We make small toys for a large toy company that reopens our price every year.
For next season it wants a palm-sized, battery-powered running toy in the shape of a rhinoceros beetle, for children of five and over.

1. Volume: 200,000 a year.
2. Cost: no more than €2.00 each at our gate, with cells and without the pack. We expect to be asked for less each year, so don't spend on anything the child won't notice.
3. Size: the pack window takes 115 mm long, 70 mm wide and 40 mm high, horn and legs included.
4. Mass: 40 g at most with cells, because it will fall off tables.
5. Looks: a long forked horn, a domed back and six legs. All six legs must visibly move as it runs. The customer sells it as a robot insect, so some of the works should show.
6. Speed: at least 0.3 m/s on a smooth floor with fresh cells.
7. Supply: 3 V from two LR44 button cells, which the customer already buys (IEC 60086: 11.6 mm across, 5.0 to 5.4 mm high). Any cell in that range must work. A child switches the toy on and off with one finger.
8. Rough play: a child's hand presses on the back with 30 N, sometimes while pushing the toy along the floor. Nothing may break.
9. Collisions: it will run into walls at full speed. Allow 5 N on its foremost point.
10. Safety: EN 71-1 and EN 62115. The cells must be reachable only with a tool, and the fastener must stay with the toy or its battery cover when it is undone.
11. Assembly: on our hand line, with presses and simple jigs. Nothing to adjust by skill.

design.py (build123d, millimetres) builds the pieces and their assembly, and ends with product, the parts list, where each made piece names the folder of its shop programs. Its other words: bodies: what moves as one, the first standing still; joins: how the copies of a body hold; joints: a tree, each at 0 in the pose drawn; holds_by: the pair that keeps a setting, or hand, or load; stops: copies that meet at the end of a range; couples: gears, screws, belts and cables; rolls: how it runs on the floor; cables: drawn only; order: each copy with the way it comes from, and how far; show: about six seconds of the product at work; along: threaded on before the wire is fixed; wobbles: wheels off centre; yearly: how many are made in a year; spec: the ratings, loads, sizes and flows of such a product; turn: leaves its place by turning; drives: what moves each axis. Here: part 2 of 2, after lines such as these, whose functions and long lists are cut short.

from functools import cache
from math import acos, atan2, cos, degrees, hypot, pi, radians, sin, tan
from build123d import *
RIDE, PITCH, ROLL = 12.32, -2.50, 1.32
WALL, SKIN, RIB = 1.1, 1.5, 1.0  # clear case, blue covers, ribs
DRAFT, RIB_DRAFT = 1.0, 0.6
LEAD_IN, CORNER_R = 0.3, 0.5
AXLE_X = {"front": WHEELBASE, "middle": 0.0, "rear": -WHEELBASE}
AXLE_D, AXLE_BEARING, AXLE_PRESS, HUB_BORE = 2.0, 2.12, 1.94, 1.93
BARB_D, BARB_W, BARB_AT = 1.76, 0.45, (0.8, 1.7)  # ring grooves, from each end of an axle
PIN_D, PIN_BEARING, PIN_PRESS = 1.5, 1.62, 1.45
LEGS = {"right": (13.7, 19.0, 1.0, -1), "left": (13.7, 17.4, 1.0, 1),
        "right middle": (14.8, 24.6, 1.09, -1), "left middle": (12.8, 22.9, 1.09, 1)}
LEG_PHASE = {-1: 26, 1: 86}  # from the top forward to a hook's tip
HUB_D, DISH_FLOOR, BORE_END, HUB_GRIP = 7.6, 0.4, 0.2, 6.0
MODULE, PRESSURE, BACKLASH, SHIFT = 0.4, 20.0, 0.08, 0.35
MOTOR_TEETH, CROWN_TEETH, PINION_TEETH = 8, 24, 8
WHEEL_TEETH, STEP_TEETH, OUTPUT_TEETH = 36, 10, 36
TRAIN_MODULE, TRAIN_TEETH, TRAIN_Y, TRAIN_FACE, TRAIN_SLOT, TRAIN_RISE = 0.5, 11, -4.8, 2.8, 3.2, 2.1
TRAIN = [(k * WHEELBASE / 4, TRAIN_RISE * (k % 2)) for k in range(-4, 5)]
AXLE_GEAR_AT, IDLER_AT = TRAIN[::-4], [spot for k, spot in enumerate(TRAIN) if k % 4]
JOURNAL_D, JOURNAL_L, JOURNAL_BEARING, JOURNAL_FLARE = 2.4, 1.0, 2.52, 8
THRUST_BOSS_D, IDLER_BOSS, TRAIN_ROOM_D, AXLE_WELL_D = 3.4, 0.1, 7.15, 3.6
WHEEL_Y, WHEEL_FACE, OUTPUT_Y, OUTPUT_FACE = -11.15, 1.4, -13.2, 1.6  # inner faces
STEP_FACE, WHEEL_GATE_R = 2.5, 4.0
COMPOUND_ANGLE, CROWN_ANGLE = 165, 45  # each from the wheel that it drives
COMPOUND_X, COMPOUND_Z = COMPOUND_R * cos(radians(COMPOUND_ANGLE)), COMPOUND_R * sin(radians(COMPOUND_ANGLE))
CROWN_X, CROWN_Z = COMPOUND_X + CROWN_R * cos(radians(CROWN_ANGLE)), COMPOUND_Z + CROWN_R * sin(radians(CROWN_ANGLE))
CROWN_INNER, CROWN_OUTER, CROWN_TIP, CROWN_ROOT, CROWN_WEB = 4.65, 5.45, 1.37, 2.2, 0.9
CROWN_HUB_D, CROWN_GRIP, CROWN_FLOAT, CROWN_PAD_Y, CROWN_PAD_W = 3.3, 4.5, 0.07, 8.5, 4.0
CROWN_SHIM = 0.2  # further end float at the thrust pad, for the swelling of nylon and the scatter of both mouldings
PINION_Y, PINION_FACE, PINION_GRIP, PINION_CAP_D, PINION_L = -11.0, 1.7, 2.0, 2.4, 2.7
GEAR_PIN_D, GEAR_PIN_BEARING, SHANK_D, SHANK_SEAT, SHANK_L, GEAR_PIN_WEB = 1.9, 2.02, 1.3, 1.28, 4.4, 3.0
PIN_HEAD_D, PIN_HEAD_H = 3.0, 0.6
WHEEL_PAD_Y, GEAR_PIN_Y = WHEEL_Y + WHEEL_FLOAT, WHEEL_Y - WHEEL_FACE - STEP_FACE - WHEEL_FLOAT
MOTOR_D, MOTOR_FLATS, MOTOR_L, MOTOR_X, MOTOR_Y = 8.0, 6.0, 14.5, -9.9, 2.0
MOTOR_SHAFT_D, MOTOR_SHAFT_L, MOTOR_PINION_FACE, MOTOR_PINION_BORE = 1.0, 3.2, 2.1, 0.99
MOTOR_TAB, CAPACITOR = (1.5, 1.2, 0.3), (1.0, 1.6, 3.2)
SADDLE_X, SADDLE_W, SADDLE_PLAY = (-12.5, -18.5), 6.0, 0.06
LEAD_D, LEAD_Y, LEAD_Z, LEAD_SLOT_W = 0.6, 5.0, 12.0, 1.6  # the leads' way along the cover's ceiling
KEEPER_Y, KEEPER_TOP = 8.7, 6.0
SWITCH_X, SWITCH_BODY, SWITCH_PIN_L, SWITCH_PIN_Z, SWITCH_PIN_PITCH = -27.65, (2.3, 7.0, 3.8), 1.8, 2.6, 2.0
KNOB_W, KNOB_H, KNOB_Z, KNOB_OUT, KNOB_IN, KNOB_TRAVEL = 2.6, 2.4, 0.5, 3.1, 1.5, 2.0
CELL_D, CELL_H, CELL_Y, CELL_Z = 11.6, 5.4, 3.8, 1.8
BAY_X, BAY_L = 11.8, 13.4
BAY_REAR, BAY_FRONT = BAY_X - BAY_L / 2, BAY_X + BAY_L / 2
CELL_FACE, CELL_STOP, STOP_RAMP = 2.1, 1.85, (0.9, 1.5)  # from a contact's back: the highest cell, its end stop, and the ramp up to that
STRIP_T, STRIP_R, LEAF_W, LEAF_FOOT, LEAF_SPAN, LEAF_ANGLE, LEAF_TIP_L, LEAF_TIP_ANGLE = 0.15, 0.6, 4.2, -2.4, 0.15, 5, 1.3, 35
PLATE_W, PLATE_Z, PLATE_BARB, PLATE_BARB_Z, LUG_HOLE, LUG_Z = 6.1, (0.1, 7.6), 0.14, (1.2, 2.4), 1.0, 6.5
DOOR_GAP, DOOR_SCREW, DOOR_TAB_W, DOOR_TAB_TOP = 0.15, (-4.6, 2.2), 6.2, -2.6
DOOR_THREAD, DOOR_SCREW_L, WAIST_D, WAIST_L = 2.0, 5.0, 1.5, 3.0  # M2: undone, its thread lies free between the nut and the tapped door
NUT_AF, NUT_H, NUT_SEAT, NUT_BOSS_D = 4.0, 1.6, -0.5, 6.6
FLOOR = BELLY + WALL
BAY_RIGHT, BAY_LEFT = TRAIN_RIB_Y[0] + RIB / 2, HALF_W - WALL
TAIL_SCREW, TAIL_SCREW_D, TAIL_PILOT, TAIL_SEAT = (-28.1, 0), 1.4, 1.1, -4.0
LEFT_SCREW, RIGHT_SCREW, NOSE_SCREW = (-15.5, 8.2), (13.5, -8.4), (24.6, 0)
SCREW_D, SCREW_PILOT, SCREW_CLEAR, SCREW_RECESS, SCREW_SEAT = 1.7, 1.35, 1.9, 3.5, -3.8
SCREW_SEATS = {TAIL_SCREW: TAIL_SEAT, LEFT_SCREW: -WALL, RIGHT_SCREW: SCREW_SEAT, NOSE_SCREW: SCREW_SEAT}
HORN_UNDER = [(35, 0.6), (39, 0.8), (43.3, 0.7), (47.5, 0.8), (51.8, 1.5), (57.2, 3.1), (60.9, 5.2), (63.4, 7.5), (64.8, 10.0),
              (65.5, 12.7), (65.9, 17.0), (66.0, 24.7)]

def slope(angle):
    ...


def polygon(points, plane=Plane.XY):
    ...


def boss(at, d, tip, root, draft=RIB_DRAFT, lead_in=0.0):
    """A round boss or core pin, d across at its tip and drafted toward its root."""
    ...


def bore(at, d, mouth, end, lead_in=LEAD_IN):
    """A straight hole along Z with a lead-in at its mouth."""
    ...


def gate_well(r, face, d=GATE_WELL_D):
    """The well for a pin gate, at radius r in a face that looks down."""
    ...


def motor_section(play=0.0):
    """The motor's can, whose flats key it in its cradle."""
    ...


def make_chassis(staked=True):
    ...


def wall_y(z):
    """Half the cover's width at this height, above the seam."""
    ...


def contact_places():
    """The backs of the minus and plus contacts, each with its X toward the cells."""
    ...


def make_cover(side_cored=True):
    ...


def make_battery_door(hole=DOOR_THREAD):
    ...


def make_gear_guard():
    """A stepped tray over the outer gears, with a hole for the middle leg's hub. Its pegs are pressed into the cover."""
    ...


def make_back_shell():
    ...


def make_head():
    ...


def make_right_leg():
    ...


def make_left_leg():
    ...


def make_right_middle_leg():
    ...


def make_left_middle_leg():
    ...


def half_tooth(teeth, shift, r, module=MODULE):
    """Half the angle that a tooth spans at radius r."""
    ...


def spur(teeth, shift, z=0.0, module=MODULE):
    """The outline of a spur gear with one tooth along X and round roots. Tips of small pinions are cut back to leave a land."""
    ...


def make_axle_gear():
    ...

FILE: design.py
def make_idler():
    """One piece with its journals and thrust bosses; it goes in either way round."""
    end = IDLER_BOSS + JOURNAL_L
    with BuildPart() as gear:
        extrude(spur(TRAIN_TEETH, SHIFT, module=TRAIN_MODULE), amount=TRAIN_FACE, dir=(0, 0, 1))
        add(boss((0, 0), THRUST_BOSS_D, -IDLER_BOSS, TRAIN_FACE + IDLER_BOSS, 0))
        for tip in (-end, TRAIN_FACE + end):
            add(boss((0, 0), JOURNAL_D, tip, TRAIN_FACE / 2, 0, 0.1))
        add(gate_well(0, -end, JOURNAL_D / 2), mode=Mode.SUBTRACT)
    return gear.part


def make_output_gear():
    with BuildPart() as gear:
        extrude(spur(OUTPUT_TEETH, -SHIFT), amount=OUTPUT_FACE, dir=(0, 0, 1))
        add(gate_well(WHEEL_GATE_R, 0), mode=Mode.SUBTRACT)
        add(bore((0, 0), AXLE_PRESS, 0, OUTPUT_FACE, 0.2), mode=Mode.SUBTRACT)
    return gear.part


def make_side_pinion():
    """The shaft stops on the floor of its bore. The cap takes the press and the gate, and touches nothing."""
    with BuildPart() as gear:
        extrude(spur(PINION_TEETH, SHIFT), amount=PINION_FACE, dir=(0, 0, 1))
        add(boss((0, 0), PINION_CAP_D, PINION_L, PINION_FACE))
        add(bore((0, 0), PIN_PRESS, 0, PINION_GRIP, 0.2), mode=Mode.SUBTRACT)
    return gear.part


def make_motor_pinion():
    """Z = 0 is its free front face, flush with the shaft's end."""
    with BuildPart() as gear:
        extrude(spur(MOTOR_TEETH, SHIFT), amount=MOTOR_PINION_FACE, dir=(0, 0, 1))
        add(bore((0, 0), MOTOR_PINION_BORE, MOTOR_PINION_FACE, 0, 0.2), mode=Mode.SUBTRACT)
    return gear.part


def make_compound_gear():
    with BuildPart() as gear:
        extrude(spur(WHEEL_TEETH, -SHIFT), amount=WHEEL_FACE, dir=(0, 0, 1))
        extrude(spur(STEP_TEETH, SHIFT, WHEEL_FACE), amount=STEP_FACE, dir=(0, 0, 1))
        add(gate_well(WHEEL_GATE_R, 0), mode=Mode.SUBTRACT)
        add(bore((0, 0), GEAR_PIN_BEARING, 0, WHEEL_FACE + STEP_FACE, 0.2), mode=Mode.SUBTRACT)
    return gear.part


def crown_tooth(radius):
    """The section of a crown tooth at this radius: the rack that meshes with the motor pinion there."""
    rolling = radius * MOTOR_TEETH / CROWN_TEETH
    lean = tan(acos(MODULE * MOTOR_TEETH / 2 * cos(radians(PRESSURE)) / rolling))
    middle = pi * radius / CROWN_TEETH - rolling * half_tooth(MOTOR_TEETH, SHIFT, rolling) - BACKLASH / 2
    tip, root = (middle + (depth - rolling) * lean for depth in (CROWN_TIP, CROWN_ROOT))
    return polygon([(-root, -CROWN_ROOT), (root, -CROWN_ROOT), (tip, -CROWN_TIP), (-tip, -CROWN_TIP)], Plane.YZ.offset(radius))


# the teeth push the hub against the inner gear rib, which sets the depth of the first mesh; its other end runs clear of the thrust pad
CROWN_HUB_Y = (BAY_RIGHT + CROWN_Z * slope(RIB_DRAFT) + CROWN_FLOAT, CROWN_PAD_Y - CROWN_PAD_W / 2 * slope(RIB_DRAFT) - CROWN_FLOAT - CROWN_SHIM)


def make_crown_gear():
    """Z = 0 is the plane of the motor's axis, and Z points to the beetle's left."""
    right, left = (y - MOTOR_Y for y in CROWN_HUB_Y)
    with BuildPart() as tooth:
        loft([crown_tooth(CROWN_INNER), crown_tooth(CROWN_OUTER)], ruled=True)
    with BuildPart() as crown:
        add(boss((0, 0), 2 * CROWN_OUTER + 0.2, -CROWN_ROOT - CROWN_WEB, -CROWN_ROOT, 0))
        add(boss((0, 0), CROWN_HUB_D - 0.15, left, -CROWN_ROOT, lead_in=LEAD_IN))
        add(boss((0, 0), CROWN_HUB_D, right, -CROWN_ROOT - CROWN_WEB, lead_in=LEAD_IN))
        with PolarLocations(0, CROWN_TEETH):
            add(tooth.part)
        add(bore((0, 0), PIN_PRESS, right, left), mode=Mode.SUBTRACT)
        add(boss((0, 0), PIN_BEARING, right + CROWN_GRIP, left), mode=Mode.SUBTRACT)
    return crown.part


def shaft_profile(d, length, lead_in=LEAD_IN):
    end = d / 2 - lead_in * 2 / 3
    return [(0, 0), (end, 0), (d / 2, lead_in), (d / 2, length - lead_in), (end, length), (0, length)]


def shaft(profile):
    with BuildPart() as rod:
        revolve(polygon(profile, Plane.XZ), Axis.Z)
    return rod.part


def axle_end(kind):
    """From the middle to the floor of this leg's bore, which stops on the axle and so sets the end float."""
    return LEGS[kind][1] + BORE_END


OUTER_AXLE_L, MIDDLE_AXLE_L = axle_end("left") + axle_end("right"), axle_end("left middle") + axle_end("right middle")
CROWN_SHAFT_Y = (PINION_Y - PINION_GRIP, wall_y(CROWN_Z))  # its left end is pressed flush with the wall
CROWN_SHAFT_L = CROWN_SHAFT_Y[1] - CROWN_SHAFT_Y[0]
GEAR_PIN_L = WHEEL_PAD_Y - GEAR_PIN_Y  # from the head to the shoulder


def barbs(length):
    """The ring grooves at both ends of an axle: from, to."""
    return [(z, z + BARB_W) for start in BARB_AT for z in (start, length - start - BARB_W)]


def axle(length):
    """The nylon hubs spring and creep into two ring grooves at each end, which lock them on. Their bores are drawn as moulded"""
    with BuildPart() as rod:
        add(shaft(shaft_profile(AXLE_D, length)))
        for start, _ in barbs(length):
            with BuildSketch(Plane.XY.offset(start)):
                Circle(AXLE_D)
                Circle(BARB_D / 2, mode=Mode.SUBTRACT)
            extrude(amount=BARB_W, mode=Mode.SUBTRACT)
    return rod.part


def make_outer_axle():
    return axle(OUTER_AXLE_L)


def make_middle_axle():
    return axle(MIDDLE_AXLE_L)


def make_crown_shaft():
    return shaft(shaft_profile(PIN_D, CROWN_SHAFT_L))


def gear_pin_profile():
    """It points to -Z from under its head. The shoulder stops on the cover's pad, and leaves the gear its float."""
    tip = -GEAR_PIN_L - SHANK_L
    return [(0, tip), (SHANK_D / 2 - 0.2, tip), (SHANK_D / 2, tip + LEAD_IN), (SHANK_D / 2, -GEAR_PIN_L), (GEAR_PIN_D / 2, -GEAR_PIN_L),
            (GEAR_PIN_D / 2, 0), (PIN_HEAD_D / 2, 0), (PIN_HEAD_D / 2, PIN_HEAD_H - 0.2), (PIN_HEAD_D / 2 - 0.2, PIN_HEAD_H), (0, PIN_HEAD_H)]


def make_gear_pin():
    return shaft(gear_pin_profile())


# ---------------------------------------------------------------- cell contact

LEAF_ARC = STRIP_R + STRIP_T / 2
LEAF_L = (CELL_FACE - STRIP_T - LEAF_SPAN - 2 * LEAF_ARC) / sin(radians(LEAF_ANGLE))
# each straight from the plate's top to the leaf's tip, with the bend that follows it: length, angle
CONTACT_PATH = [(PLATE_Z[1] - LEAF_FOOT - STRIP_R - STRIP_T, 90), (LEAF_SPAN, 90 - LEAF_ANGLE), (LEAF_L, LEAF_TIP_ANGLE), (LEAF_TIP_L, 0)]
# the plate's left edge, from its foot up: Y, Z
PLATE_EDGE = [(LEAF_W / 2, PLATE_Z[0]), (PLATE_W / 2, PLATE_Z[0]), (PLATE_W / 2, PLATE_BARB_Z[0]), (PLATE_W / 2 + PLATE_BARB, PLATE_BARB_Z[0]),
              (PLATE_W / 2, PLATE_BARB_Z[1]), (PLATE_W / 2, PLATE_Z[1] - LEAD_IN), (PLATE_W / 2 - LEAD_IN, PLATE_Z[1])]


def make_cell_contact():
    """A barbed plate with its back at X = 0, and a leaf folded up from its foot. A cell comes in over the fold and rides up the leaf."""
    with BuildPart() as contact:
        with BuildSketch(Plane.XZ):
            with BuildLine() as middle:
                point, heading = Vector(STRIP_T / 2, PLATE_Z[1]), -90
                for length, angle in CONTACT_PATH:
                    straight = PolarLine(point, length, heading)
                    point = straight @ 1
                    if angle:
                        point = JernArc(point, straight % 1, LEAF_ARC, angle) @ 1
                        heading += angle
            trace(middle.wire(), STRIP_T)
        extrude(amount=LEAF_W / 2, both=True)
        extrude(polygon(PLATE_EDGE + [(-y, z) for y, z in PLATE_EDGE[::-1]], Plane.YZ), amount=STRIP_T, dir=(1, 0, 0))
        with BuildSketch(Plane.YZ):
            with Locations((0, LUG_Z)):
                Circle(LUG_HOLE / 2)
        extrude(amount=STRIP_T, mode=Mode.SUBTRACT)
    return contact.part


# ---------------------------------------------------------------- bought parts

def make_motor():
    """Shaft along Z from the front face."""
    with BuildPart() as can:
        extrude(motor_section(), amount=-MOTOR_L)
        chamfer(can.edges().group_by(Axis.Z)[-1], 0.2)
        Cylinder(1.2, 0.6, align=(Align.CENTER, Align.CENTER, Align.MIN))
        with Locations((0, 0, 0.6)):
            Hole(MOTOR_SHAFT_D / 2 + 0.02, MOTOR_L - 1.4)
        with Locations([(s * (CAPACITOR[2] + MOTOR_TAB[2]) / 2, 0, -MOTOR_L) for s in (1, -1)]):
            Box(*MOTOR_TAB[::-1], align=(Align.CENTER, Align.CENTER, Align.MAX))
    return can.part


def make_motor_shaft():
    return shaft([(r, z + 2.05 - MOTOR_L) for r, z in shaft_profile(MOTOR_SHAFT_D, MOTOR_L - 2.05 + MOTOR_SHAFT_L)])


def make_capacitor():
    with BuildPart() as chip:
        Box(*CAPACITOR)
    return chip.part


def make_switch():
    """The knob's side is at X = 0."""
    with BuildPart() as switch:
        Box(*SWITCH_BODY, align=(Align.MIN, Align.CENTER, Align.MIN))
        with Locations((0, 0, KNOB_Z - 0.05)):
            Box(KNOB_IN, KNOB_W + KNOB_TRAVEL, KNOB_H + 0.1, align=(Align.MIN, Align.CENTER, Align.MIN), mode=Mode.SUBTRACT)
        with Locations([(SWITCH_BODY[0], k * SWITCH_PIN_PITCH, SWITCH_PIN_Z) for k in (-1, 0, 1)]):
            Box(SWITCH_PIN_L, 0.6, 0.3, align=(Align.MIN, Align.CENTER, Align.CENTER))
    return switch.part


def make_switch_knob():
    with BuildPart() as knob:
        with Locations((-KNOB_OUT, 0, KNOB_Z)):
            Box(KNOB_OUT + KNOB_IN - 0.05, KNOB_W, KNOB_H, align=(Align.MIN, Align.CENTER, Align.MIN))
    return knob.part


def make_cell():
    """The negative button is at Z = 0."""
    r = CELL_D / 2
    return shaft([(0, 0), (r - 1.3, 0), (r - 1.1, 0.3), (r - 0.3, 0.3), (r, 0.6), (r, CELL_H - 0.2), (r - 0.2, CELL_H), (0, CELL_H)])


def pan_screw(d, length, head_d, head_h, point):
    tip = [(0, -length), (d / 2 - point[0], -length), (d / 2, point[1] - length)]
    with BuildPart() as screw:
        add(shaft([*tip, (d / 2, 0), (head_d / 2, 0), (head_d / 2, head_h * 0.55), (head_d * 0.33, head_h), (0, head_h)]))
        with Locations((0, 0, head_h)):
            for turn in (0, 90):
                Box(head_d * 0.55, 0.4, head_h * 1.2, rotation=(0, 0, turn), mode=Mode.SUBTRACT)
    return screw.part


def make_tapping_screw(length):
    return pan_screw(SCREW_D, length, 3.2, 1.4, (0.7, 1.36))


def make_tail_screw():
    return pan_screw(TAIL_SCREW_D, 4, 2.7, 1.16, (0.55, 1.12))


def make_door_screw():
    with BuildPart() as screw:
        add(pan_screw(DOOR_THREAD, DOOR_SCREW_L, 4.0, 1.6, (0.25, 0.24)))
        with BuildSketch():
            Circle(1.5)
            Circle(WAIST_D / 2, mode=Mode.SUBTRACT)
        extrude(amount=-WAIST_L, mode=Mode.SUBTRACT)
    return screw.part


def make_door_nut():
    with BuildPart() as nut:
        with BuildSketch():
            RegularPolygon(NUT_AF / 2, 6, major_radius=False)
            Circle(DOOR_THREAD / 2, mode=Mode.SUBTRACT)
        extrude(amount=NUT_H)
    return nut.part


# ---------------------------------------------------------------- placing

STANCE = Pos(0, 0, RIDE) * Rot(ROLL, -PITCH, 0)


def at(x, y, z):
    """A point of the body, as the beetle stands."""
    return list((STANCE * Pos(x, y, z)).position)


def way(x, y, z):
    return list(Vector(at(x, y, z)) - Vector(at(0, 0, 0)))


def on_shaft(x, y, z, turn=0.0):
    """A wheel's place: its Z points to the right, and it is turned from forward toward up."""
    return STANCE * Pos(x, y, z) * Rot(90, 0, 0) * Rot(0, 0, turn)


def leg_place(kind, x):
    _, dish_y, _, side = LEGS[kind]
    return STANCE * Pos(x, side * dish_y, 0) * Rot(0, LEG_PHASE[side], 0) * Rot(0, 0, 90 + 90 * side) * Rot(90, 0, 0)


def meshed(turn, teeth, direction, other_teeth):
    """The turn at which a gear that lies in this direction meshes with the first."""
    return direction + 180 + (180 - (turn - direction) * teeth) / other_teeth


def train_place(spot):
    """The place of a gear of the row, in mesh with the one behind it."""
    turn = 0.0
    for (x, z), (next_x, next_z) in zip(TRAIN, TRAIN[1:TRAIN.index(spot) + 1]):
        turn = meshed(turn, TRAIN_TEETH, degrees(atan2(next_z - z, next_x - x)), TRAIN_TEETH)
    return on_shaft(spot[0], TRAIN_Y + TRAIN_FACE / 2, spot[1], turn)


COMPOUND_TURN = meshed(0, OUTPUT_TEETH, COMPOUND_ANGLE, STEP_TEETH)
PINION_TURN = meshed(COMPOUND_TURN, WHEEL_TEETH, CROWN_ANGLE, PINION_TEETH)
MOTOR_PLACE = STANCE * Pos(MOTOR_X, MOTOR_Y, CROWN_Z) * Rot(0, 90, 0)
OVER = Rot(180, 0, 0)

if __name__ == "__main__":
    right_leg, left_leg, outer_axle = make_right_leg(), make_left_leg(), make_outer_axle()
    axle_gear, idler = make_axle_gear(), make_idler()
    cell, contact, long_screw = make_cell(), make_cell_contact(), make_tapping_screw(18)
    outer_x = (AXLE_X["front"], AXLE_X["rear"])
    assembly = Compound(children=[
        STANCE * make_chassis(),  # Chassis-1
        STANCE * make_cover(),  # Cover-1
        STANCE * make_back_shell(),  # Back shell-1
        STANCE * make_head(),  # Head-1
        STANCE * make_battery_door(),  # Battery door-1
        on_shaft(0, 0, 0) * make_gear_guard(),  # Gear guard-1
        *[leg_place("right", x) * right_leg for x in outer_x],  # Right leg
        *[leg_place("left", x) * left_leg for x in outer_x],  # Left leg
        leg_place("right middle", 0) * make_right_middle_leg(),  # Right middle leg-1
        leg_place("left middle", 0) * make_left_middle_leg(),  # Left middle leg-1
        *[on_shaft(x, axle_end("left"), 0) * outer_axle for x in outer_x],  # Outer axle
        on_shaft(0, axle_end("left middle"), 0) * make_middle_axle(),  # Middle axle-1
        *[train_place(spot) * axle_gear for spot in AXLE_GEAR_AT],  # Axle gear
        *[train_place(spot) * idler for spot in IDLER_AT],  # Idler
        on_shaft(0, OUTPUT_Y, 0) * make_output_gear(),  # Output gear-1
        on_shaft(COMPOUND_X, WHEEL_Y, COMPOUND_Z, COMPOUND_TURN) * make_compound_gear(),  # Compound gear-1
        on_shaft(COMPOUND_X, GEAR_PIN_Y, COMPOUND_Z) * make_gear_pin(),  # Gear pin-1
        on_shaft(CROWN_X, PINION_Y, CROWN_Z, PINION_TURN) * make_side_pinion(),  # Side pinion-1
        on_shaft(CROWN_X, CROWN_SHAFT_Y[1], CROWN_Z) * make_crown_shaft(),  # Crown shaft-1
        on_shaft(CROWN_X, MOTOR_Y, CROWN_Z, 180 / CROWN_TEETH) * OVER * make_crown_gear(),  # Crown gear-1
        MOTOR_PLACE * make_motor(),  # Motor-1
        MOTOR_PLACE * make_motor_shaft(),  # Motor shaft-1
        MOTOR_PLACE * Pos(0, 0, MOTOR_SHAFT_L) * OVER * make_motor_pinion(),  # Motor pinion-1
        STANCE * Pos(MOTOR_X - MOTOR_L - 0.7, MOTOR_Y, CROWN_Z) * make_capacitor(),  # Capacitor-1
        STANCE * Pos(SWITCH_X, 0, 0) * make_switch(),  # Switch-1
        STANCE * Pos(SWITCH_X, KNOB_TRAVEL / 2, 0) * make_switch_knob(),  # Switch knob-1
        *[STANCE * place * contact for place in contact_places()],  # Cell contact
        *[STANCE * Pos(x, CELL_Y, CELL_Z) * Rot(0, 90, 0) * cell for x in (BAY_X - CELL_H, BAY_X)],  # Cell
        STANCE * Pos(*TAIL_SCREW, TAIL_SEAT) * OVER * make_tail_screw(),  # Tail screw-1
        *[STANCE * Pos(*spot, SCREW_SEATS[spot]) * OVER * long_screw for spot in (LEFT_SCREW, RIGHT_SCREW, NOSE_SCREW)],  # Long screw
        STANCE * Pos(*DOOR_SCREW, DOOR_TAB_TOP - RIB) * OVER * make_door_screw(),  # Door screw-1
        STANCE * Pos(*DOOR_SCREW, NUT_SEAT) * Rot(0, 0, 30) * make_door_nut(),  # Door nut-1
    ])


def made(folder, material, finish, **more):
    return {"folder": folder, "material": material, "finish": finish, **more}


def lead(colour, *points):
    return {"d": LEAD_D, "finish": f"{colour} plastic", "through": [["body", at(*point), way(*direction)] for point, direction in points]}


def trunk(side):
    """The left (1) or right (-1) lead's way back along the ceiling: between the crown gear's cradles, and through both motor saddles."""
    return [((x, LEAD_Y + side * (LEAD_D + 0.1) / 2, LEAD_Z), (-1, 0, 0)) for x in (CROWN_X + 0.8, SADDLE_X[0], SADDLE_X[1] - RIB)]


BLUE, CLEAR_BLUE, SMOKE, BLACK = "#27379c plastic", "#1668d8 translucent plastic", "#9a9da0 translucent plastic", "black plastic"
MOTOR_NAME = "brushed DC motor 8 x 6 x 14.5 with knurled shaft, 3 V 0.27 W, 25300 rpm"  # the shaft is drawn plain
SWITCH_NAME = "slide switch SPDT 7 x 2.3 x 3.8, travel 2, 12 V 0.5 A"
ACROSS, UP, DOWN, LEFT, RIGHT = way(0, 1, 0), way(0, 0, 1), way(0, 0, -1), way(0, 1, 0), way(0, -1, 0)
STEP_RATIO = OUTPUT_TEETH / STEP_TEETH
CROWN_RATIO = STEP_RATIO * WHEEL_TEETH / PINION_TEETH
RATIO = CROWN_RATIO * CROWN_TEETH / MOTOR_TEETH
MOTOR_RPM, MOTOR_RATED, MOTOR_STALL, EFFICIENCY = 21300, 0.00006, 0.00036, 0.75  # N m
IDLERS = range(1, len(IDLER_AT) + 1)
# the row of gears inside the case, outward from the middle axle: joint and copy
REAR_TRAIN = [("middle axle", "Axle gear-2"), *((f"idler {n}", f"Idler-{n}") for n in (3, 2, 1)), ("rear axle", "Axle gear-3")]
FRONT_TRAIN = [("middle axle", "Axle gear-2"), *((f"idler {n}", f"Idler-{n}") for n in (4, 5, 6)), ("front axle", "Axle gear-1")]
MOTOR_TAB_X, SWITCH_PIN_X = MOTOR_X - MOTOR_L - 1.2, SWITCH_X + SWITCH_BODY[0] + SWITCH_PIN_L
MINUS_X, PLUS_X = (place.position.X for place in contact_places())

product = {
    "name": "Rhinoceros beetle running toy",
    "yearly": 200000,

    "pieces": {
        "Chassis": made("chassis", "ABS", SMOKE, set=True),
        "Cover": made("cover", "ABS", SMOKE),
        "Battery door": made("battery_door", "ABS", SMOKE),
        "Gear guard": made("gear_guard", "ABS", SMOKE),
        "Back shell": made("back_shell", "ABS", BLUE),
        "Head": made("head", "ABS", BLUE),
        # tinted nylon: under a child's hand the hooks flex until all six legs bear, and spring back
        "Right leg": made("right_leg", "PA6", CLEAR_BLUE),
        "Left leg": made("left_leg", "PA6", CLEAR_BLUE),
        "Right middle leg": made("right_middle_leg", "PA6", CLEAR_BLUE),
        "Left middle leg": made("left_middle_leg", "PA6", CLEAR_BLUE),
        "Outer axle": made("outer_axle", "bolt steel 23MnB4", "nickel"),
        "Middle axle": made("middle_axle", "bolt steel 23MnB4", "nickel"),
        "Crown shaft": made("crown_shaft", "cold-heading steel C10C", "nickel"),
        "Gear pin": made("gear_pin", "cold-heading steel C10C", "blackened steel"),
        "Axle gear": made("axle_gear", "acetal (POM)", "grey plastic"),
        "Idler": made("idler", "acetal (POM)", "grey plastic"),
        "Output gear": made("output_gear", "acetal (POM)", BLACK),
        "Compound gear": made("compound_gear", "acetal (POM)", BLACK),
        "Side pinion": made("side_pinion", "PA6", BLACK),
        "Crown gear": made("crown_gear", "PA6", "white plastic"),
        "Motor pinion": made("motor_pinion", "acetal (POM)", "white plastic"),
        "Cell contact": made("cell_contact", "spring steel", "nickel", flexible=True),
        "Motor": {"bought": MOTOR_NAME, "material": "steel", "finish": "nickel", "grams": 2.6},
        "Motor shaft": {"bought": MOTOR_NAME, "material": "steel", "finish": "steel", "grams": 0.09},
        "Capacitor": {"bought": "ceramic capacitor 100 nF 25 V, 1206", "material": "ceramic", "finish": "#b08a50 plastic", "grams": 0.03},
        "Switch": {"bought": SWITCH_NAME, "material": "steel", "finish": "nickel", "grams": 0.25},
        "Switch knob": {"bought": SWITCH_NAME, "material": "PA6", "finish": BLACK, "grams": 0.04},
        "Cell": {"bought": "LR44 alkaline button cell 1.5 V 150 mAh", "material": "steel", "finish": "nickel", "grams": 2.0},
        "Tail screw": {"bought": "TAPPING 1.4x4"},
        "Long screw": {"bought": "TAPPING 1.7x18"},
        "Door screw": {"bought": "captive pan head screw M2 x 5 with locking patch", "material": "steel", "finish": "zinc steel", "grams": 0.2,
                       "threads": [{"male": True, "d": DOOR_THREAD, "pitch": 0.4, "from": [0, 0, -WAIST_L], "to": [0, 0, -DOOR_SCREW_L]}]},
        "Door nut": {"bought": "ISO4032 M2"},
    },
    "bodies": {
        "body": ["Chassis-1"],
        "front legs": ["Outer axle-1", "Axle gear-1", "Right leg-1", "Left leg-1"],
        "middle legs": ["Middle axle-1", "Axle gear-2", "Output gear-1", "Right middle leg-1", "Left middle leg-1"],
        "rear legs": ["Outer axle-2", "Axle gear-3", "Right leg-2", "Left leg-2"],
        **{f"idler {n}": [f"Idler-{n}"] for n in IDLERS},
        "compound gear": ["Compound gear-1"],
        "crown shaft": ["Crown shaft-1", "Crown gear-1", "Side pinion-1"],
        "rotor": ["Motor shaft-1", "Motor pinion-1"],
        "knob": ["Switch knob-1"],
    },
    # Every press fit on steel grips by a straight knurl; the shafts are drawn plain
    "joins": [
        *([f"{piece}-{n}", f"Outer axle-{n}", "press"] for piece in ("Right leg", "Left leg") for n in (1, 2)),
        ["Axle gear-1", "Outer axle-1", "press"], ["Axle gear-3", "Outer axle-2", "press"],
        *([copy, "Middle axle-1", "press"] for copy in ("Axle gear-2", "Output gear-1", "Right middle leg-1", "Left middle leg-1")),
        ["Crown gear-1", "Crown shaft-1", "press"], ["Side pinion-1", "Crown shaft-1", "press"],
        ["Motor pinion-1", "Motor shaft-1", "press"], ["Gear pin-1", "Cover-1", "press"],
        ["Gear guard-1", "Cover-1", "press"],  # by its pegs, which solvent then welds in
        ["Cell contact-1", "Cover-1", "press"], ["Cell contact-2", "Cover-1", "press"],  # by their barbs
        ["Chassis-1", "Door nut-1", "stake"], ["Capacitor-1", "Motor-1", "solder"],
    ],
    "joints": [
        *({"name": f"{name} axle", "type": "hinge", "on": "body", "moves": f"{name} legs", "at": at(x, 0, 0), "axis": ACROSS} for name, x in AXLE_X.items()),
        *({"name": f"idler {n}", "type": "hinge", "on": "body", "moves": f"idler {n}", "at": at(x, TRAIN_Y, z), "axis": ACROSS} for n, (x, z) in zip(IDLERS, IDLER_AT)),
        {"name": "compound gear", "type": "hinge", "on": "body", "moves": "compound gear", "at": at(COMPOUND_X, WHEEL_Y, COMPOUND_Z), "axis": ACROSS},
        {"name": "crown shaft", "type": "hinge", "on": "body", "moves": "crown shaft", "at": at(CROWN_X, 0, CROWN_Z), "axis": ACROSS},
        {"name": "rotor", "type": "hinge", "on": "body", "moves": "rotor", "at": at(MOTOR_X, MOTOR_Y, CROWN_Z), "axis": way(1, 0, 0)},
        {"name": "switch", "type": "slide", "on": "body", "moves": "knob", "at": at(SWITCH_X, 0, KNOB_Z + KNOB_H / 2), "axis": RIGHT,
         "range": [0, KNOB_TRAVEL], "holds_by": ["Switch knob-1", "Switch-1"]},
    ],
    "stops": [{"joint": "switch", "at": end, "between": ["Switch knob-1", "Switch-1"]} for end in (0, KNOB_TRAVEL)],
    "couples": [
        {"follows": "compound gear", "drive": "middle axle", "ratio": -STEP_RATIO, "between": ["Compound gear-1", "Output gear-1"]},
        {"follows": "crown shaft", "drive": "compound gear", "ratio": -WHEEL_TEETH / PINION_TEETH, "between": ["Side pinion-1", "Compound gear-1"]},
        {"follows": "rotor", "drive": "crown shaft", "ratio": -CROWN_TEETH / MOTOR_TEETH, "between": ["Motor pinion-1", "Crown gear-1"]},
        *({"follows": joint, "drive": driver, "ratio": -1, "between": [gear, driver_gear]}
          for train in (REAR_TRAIN, FRONT_TRAIN) for (driver, driver_gear), (joint, gear) in zip(train, train[1:])),
    ],
    # Ratings are at 3 V; under load the cells sag, and the beetle runs about a third slower
    "drives": [{"joint": "middle axle", "by": ["Motor-1", "Motor shaft-1"], "rated": round(MOTOR_RATED * RATIO * EFFICIENCY, 4),
                "peak": round(MOTOR_STALL * RATIO * EFFICIENCY, 4), "speed": round(MOTOR_RPM * 6 / RATIO)}],
    # All six legs are driven, and the smaller outer ones slip a little. Their rims are centred but broken, so the body bobs
    "rolls": {"along": [1, 0, 0], "driven_by": "middle axle", "wobbles": True,
              "wheels": [["middle axle", "Right middle leg-1"], ["middle axle", "Left middle leg-1"]]},
    # One rail: 3 V from two LR44 in series, 89 mA running and at most 370 mA stalled, on soldered 30 AWG leads.
    # Plus contact - red lead - switch - yellow lead - motor - black lead - minus contact; 100 nF across the motor.
    # The switch closes with its knob to the right, and is the only stop. The cells' own resistance limits a short.
    # There is no fuse, driver, brake, encoder or sensor. The whole loom lies in the cover, and no lead crosses the parting
    "cables": [
        lead("red", ((PLUS_X + 0.05, CELL_Y, LUG_Z), (1, 0, 0)), ((PLUS_X + RIB, CELL_Y, LUG_Z), (1, 0.1, 0)), ((22.4, 6.1, LUG_Z), (0, 1, 0)),
             ((PLUS_X + 0.8, 8.5, LUG_Z), (-1, 0.2, 0)), *(((x, KEEPER_Y + 0.2, KEEPER_TOP + 0.8), (-1, 0, 0)) for x in (BAY_X + CELL_H, MINUS_X)),
             ((1.3, 6.7, 9.2), (-0.3, -0.55, 0.8)), *trunk(1), ((-23.0, 6.9, 9.6), (-0.2, 0.1, -1)), ((-23.4, 6.6, 6.6), (0, -0.3, -1)),
             ((-23.5, 3.4, 4.4), (0, -1, -0.2)), ((SWITCH_PIN_X - 0.4, 0.1, SWITCH_PIN_Z + 0.2), (0, -1, -1))),
        # a loop behind the motor lets the soldered switch go in after it
        lead("yellow", ((SWITCH_PIN_X - 0.4, -SWITCH_PIN_PITCH, SWITCH_PIN_Z + 0.2), (-0.5, -0.2, 1)), ((-24.9, -2.5, 6.5), (0, 0, 1)),
             ((-24.9, -2.5, 9.6), (0, 0, 1)), ((-25.8, -0.7, 11.6), (-0.5, 1, 0)), ((-26.7, 1.1, 9.6), (0, 0, -1)),
             ((MOTOR_TAB_X - 0.4, MOTOR_Y - 0.4, CROWN_Z - 1.75), (0.5, 0.35, -1))),
        lead("black", ((MINUS_X - 0.05, CELL_Y, LUG_Z), (-1, 0, 0)), ((MINUS_X - RIB, CELL_Y, LUG_Z + 0.1), (-1, 0, 0.2)), ((1.0, 4.4, 9.2), (-0.25, 0.15, 1)),
             *trunk(-1), ((-24.1, MOTOR_Y, LEAD_Z), (-1, 0, 0)), ((MOTOR_TAB_X - 0.3, MOTOR_Y, CROWN_Z + 1.95), (-0.2, 0, -1))),
    ],
    # Contacts, motor and switch are soldered into one loom on the bench. It is laid in the upturned cover with its parts, leads first, so that
    # the motor and the crown gear's hub shut them in; the gears follow, and the bare chassis closes the case.
    # Soldering, staking the nut, greasing the gears and welding the guard's pegs are no steps here
    "order": [
        {"put": ["Cover-1"]},
        {"put": ["Cell contact-1", "Cell contact-2"], "from": DOWN, "travel": 11},
        # motor and crown gear are lowered in mesh, each into its own cradles
        {"group": "motor", "steps": [{"put": ["Motor-1", "Motor shaft-1"]}, {"put": ["Motor pinion-1"], "from": way(1, 0, 0), "travel": 5},
                                     {"put": ["Capacitor-1"], "from": way(-1, 0, 0), "travel": 4},
                                     {"put": ["Crown gear-1"], "from": RIGHT, "travel": 12}]},
        {"put": ["@motor"], "from": DOWN, "travel": 20},
        {"put": ["Switch-1", "Switch knob-1"], "path": [way(4.55, 0, 0), way(0, 0, -8)]},
        # the thrust pad takes the press through a forked shim of the jig, which keeps the load off the teeth; an anvil on the left wall stops the shaft
        {"group": "crown shaft", "steps": [{"put": ["Crown shaft-1"]}, {"put": ["Side pinion-1"], "from": RIGHT, "travel": 4}]},
        {"put": ["@crown shaft"], "from": RIGHT, "travel": 26},
        {"put": ["Compound gear-1"], "from": RIGHT, "travel": 8},
        {"put": ["Gear pin-1"], "from": RIGHT, "travel": 11},
        # A depth stop in the press places each axle's gear. The nine gears are meshed in a nest; all are equally wide and stand proud of the
        # parting, so one pair of long jaws takes them by their faces and lowers them into the flared slots. By hand they drop in one by one.
        {"group": "gear row", "steps": [
            {"put": ["Outer axle-1", "Middle axle-1", "Outer axle-2"]},
            {"put": ["Axle gear-1", "Axle gear-2", "Axle gear-3"], "from": RIGHT, "travel": 24},
            *({"put": [f"Idler-{n}" for n in numbers], "from": RIGHT, "travel": 24} for numbers in ((1, 3, 4, 6), (2, 5)))]},
        {"put": ["@gear row"], "from": DOWN, "travel": 10},
        {"group": "tub", "steps": [{"put": ["Chassis-1"]}, {"put": ["Door nut-1"], "from": UP, "travel": 12}]},
        {"put": ["@tub"], "from": DOWN, "travel": 16},
        {"put": ["Tail screw-1"], "from": DOWN, "travel": 12},
        {"put": ["Output gear-1"], "from": RIGHT, "travel": 14},
        {"put": ["Gear guard-1"], "from": RIGHT, "travel": 14},
        {"put": ["Right leg-1", "Right leg-2"], "from": RIGHT, "travel": 14},
        {"put": ["Left leg-1", "Left leg-2"], "from": LEFT, "travel": 14},
        {"put": ["Right middle leg-1"], "from": RIGHT, "travel": 14},
        {"put": ["Left middle leg-1"], "from": LEFT, "travel": 14},
        {"put": ["Back shell-1"], "from": UP, "travel": 12},
        {"put": ["Head-1"], "from": UP, "travel": 22},
        {"put": ["Long screw-1", "Long screw-2", "Long screw-3"], "from": DOWN, "travel": 22},
        {"put": ["Cell-1"], "from": DOWN, "travel": 16},
        {"put": ["Cell-2"], "from": DOWN, "travel": 16},
        {"put": ["Battery door-1"], "turn": {"at": at(BAY_FRONT + RIB, CELL_Y, FLOOR), "axis": RIGHT, "angle": 25},
         "path": [way(-1.05, 0, -0.5), way(0, 0, -10)]},
        {"put": ["Door screw-1"], "from": DOWN, "travel": 8},
    ],
    "show": [{"move": {"switch": KNOB_TRAVEL}, "seconds": 0.7}, {"move": {"middle axle": 1080}, "seconds": 4.6, "steady": True},
             {"move": {"switch": 0}, "seconds": 0.7}],
    # Loads: a child's hand that pins the beetle to the floor, and a wall that it runs into at full speed.
    "spec": {"size": [102, 60, None], "grams": 34, "volts": 3,
             "loads": [{"on": "Back shell-1", "newtons": 30, "way": [0, 0, -1]},
                       {"on": "Head-1", "newtons": 5, "way": [-1, 0, 0], "at": at(HORN_UNDER[-2][0], 0, HORN_UNDER[-2][1])}]},
}
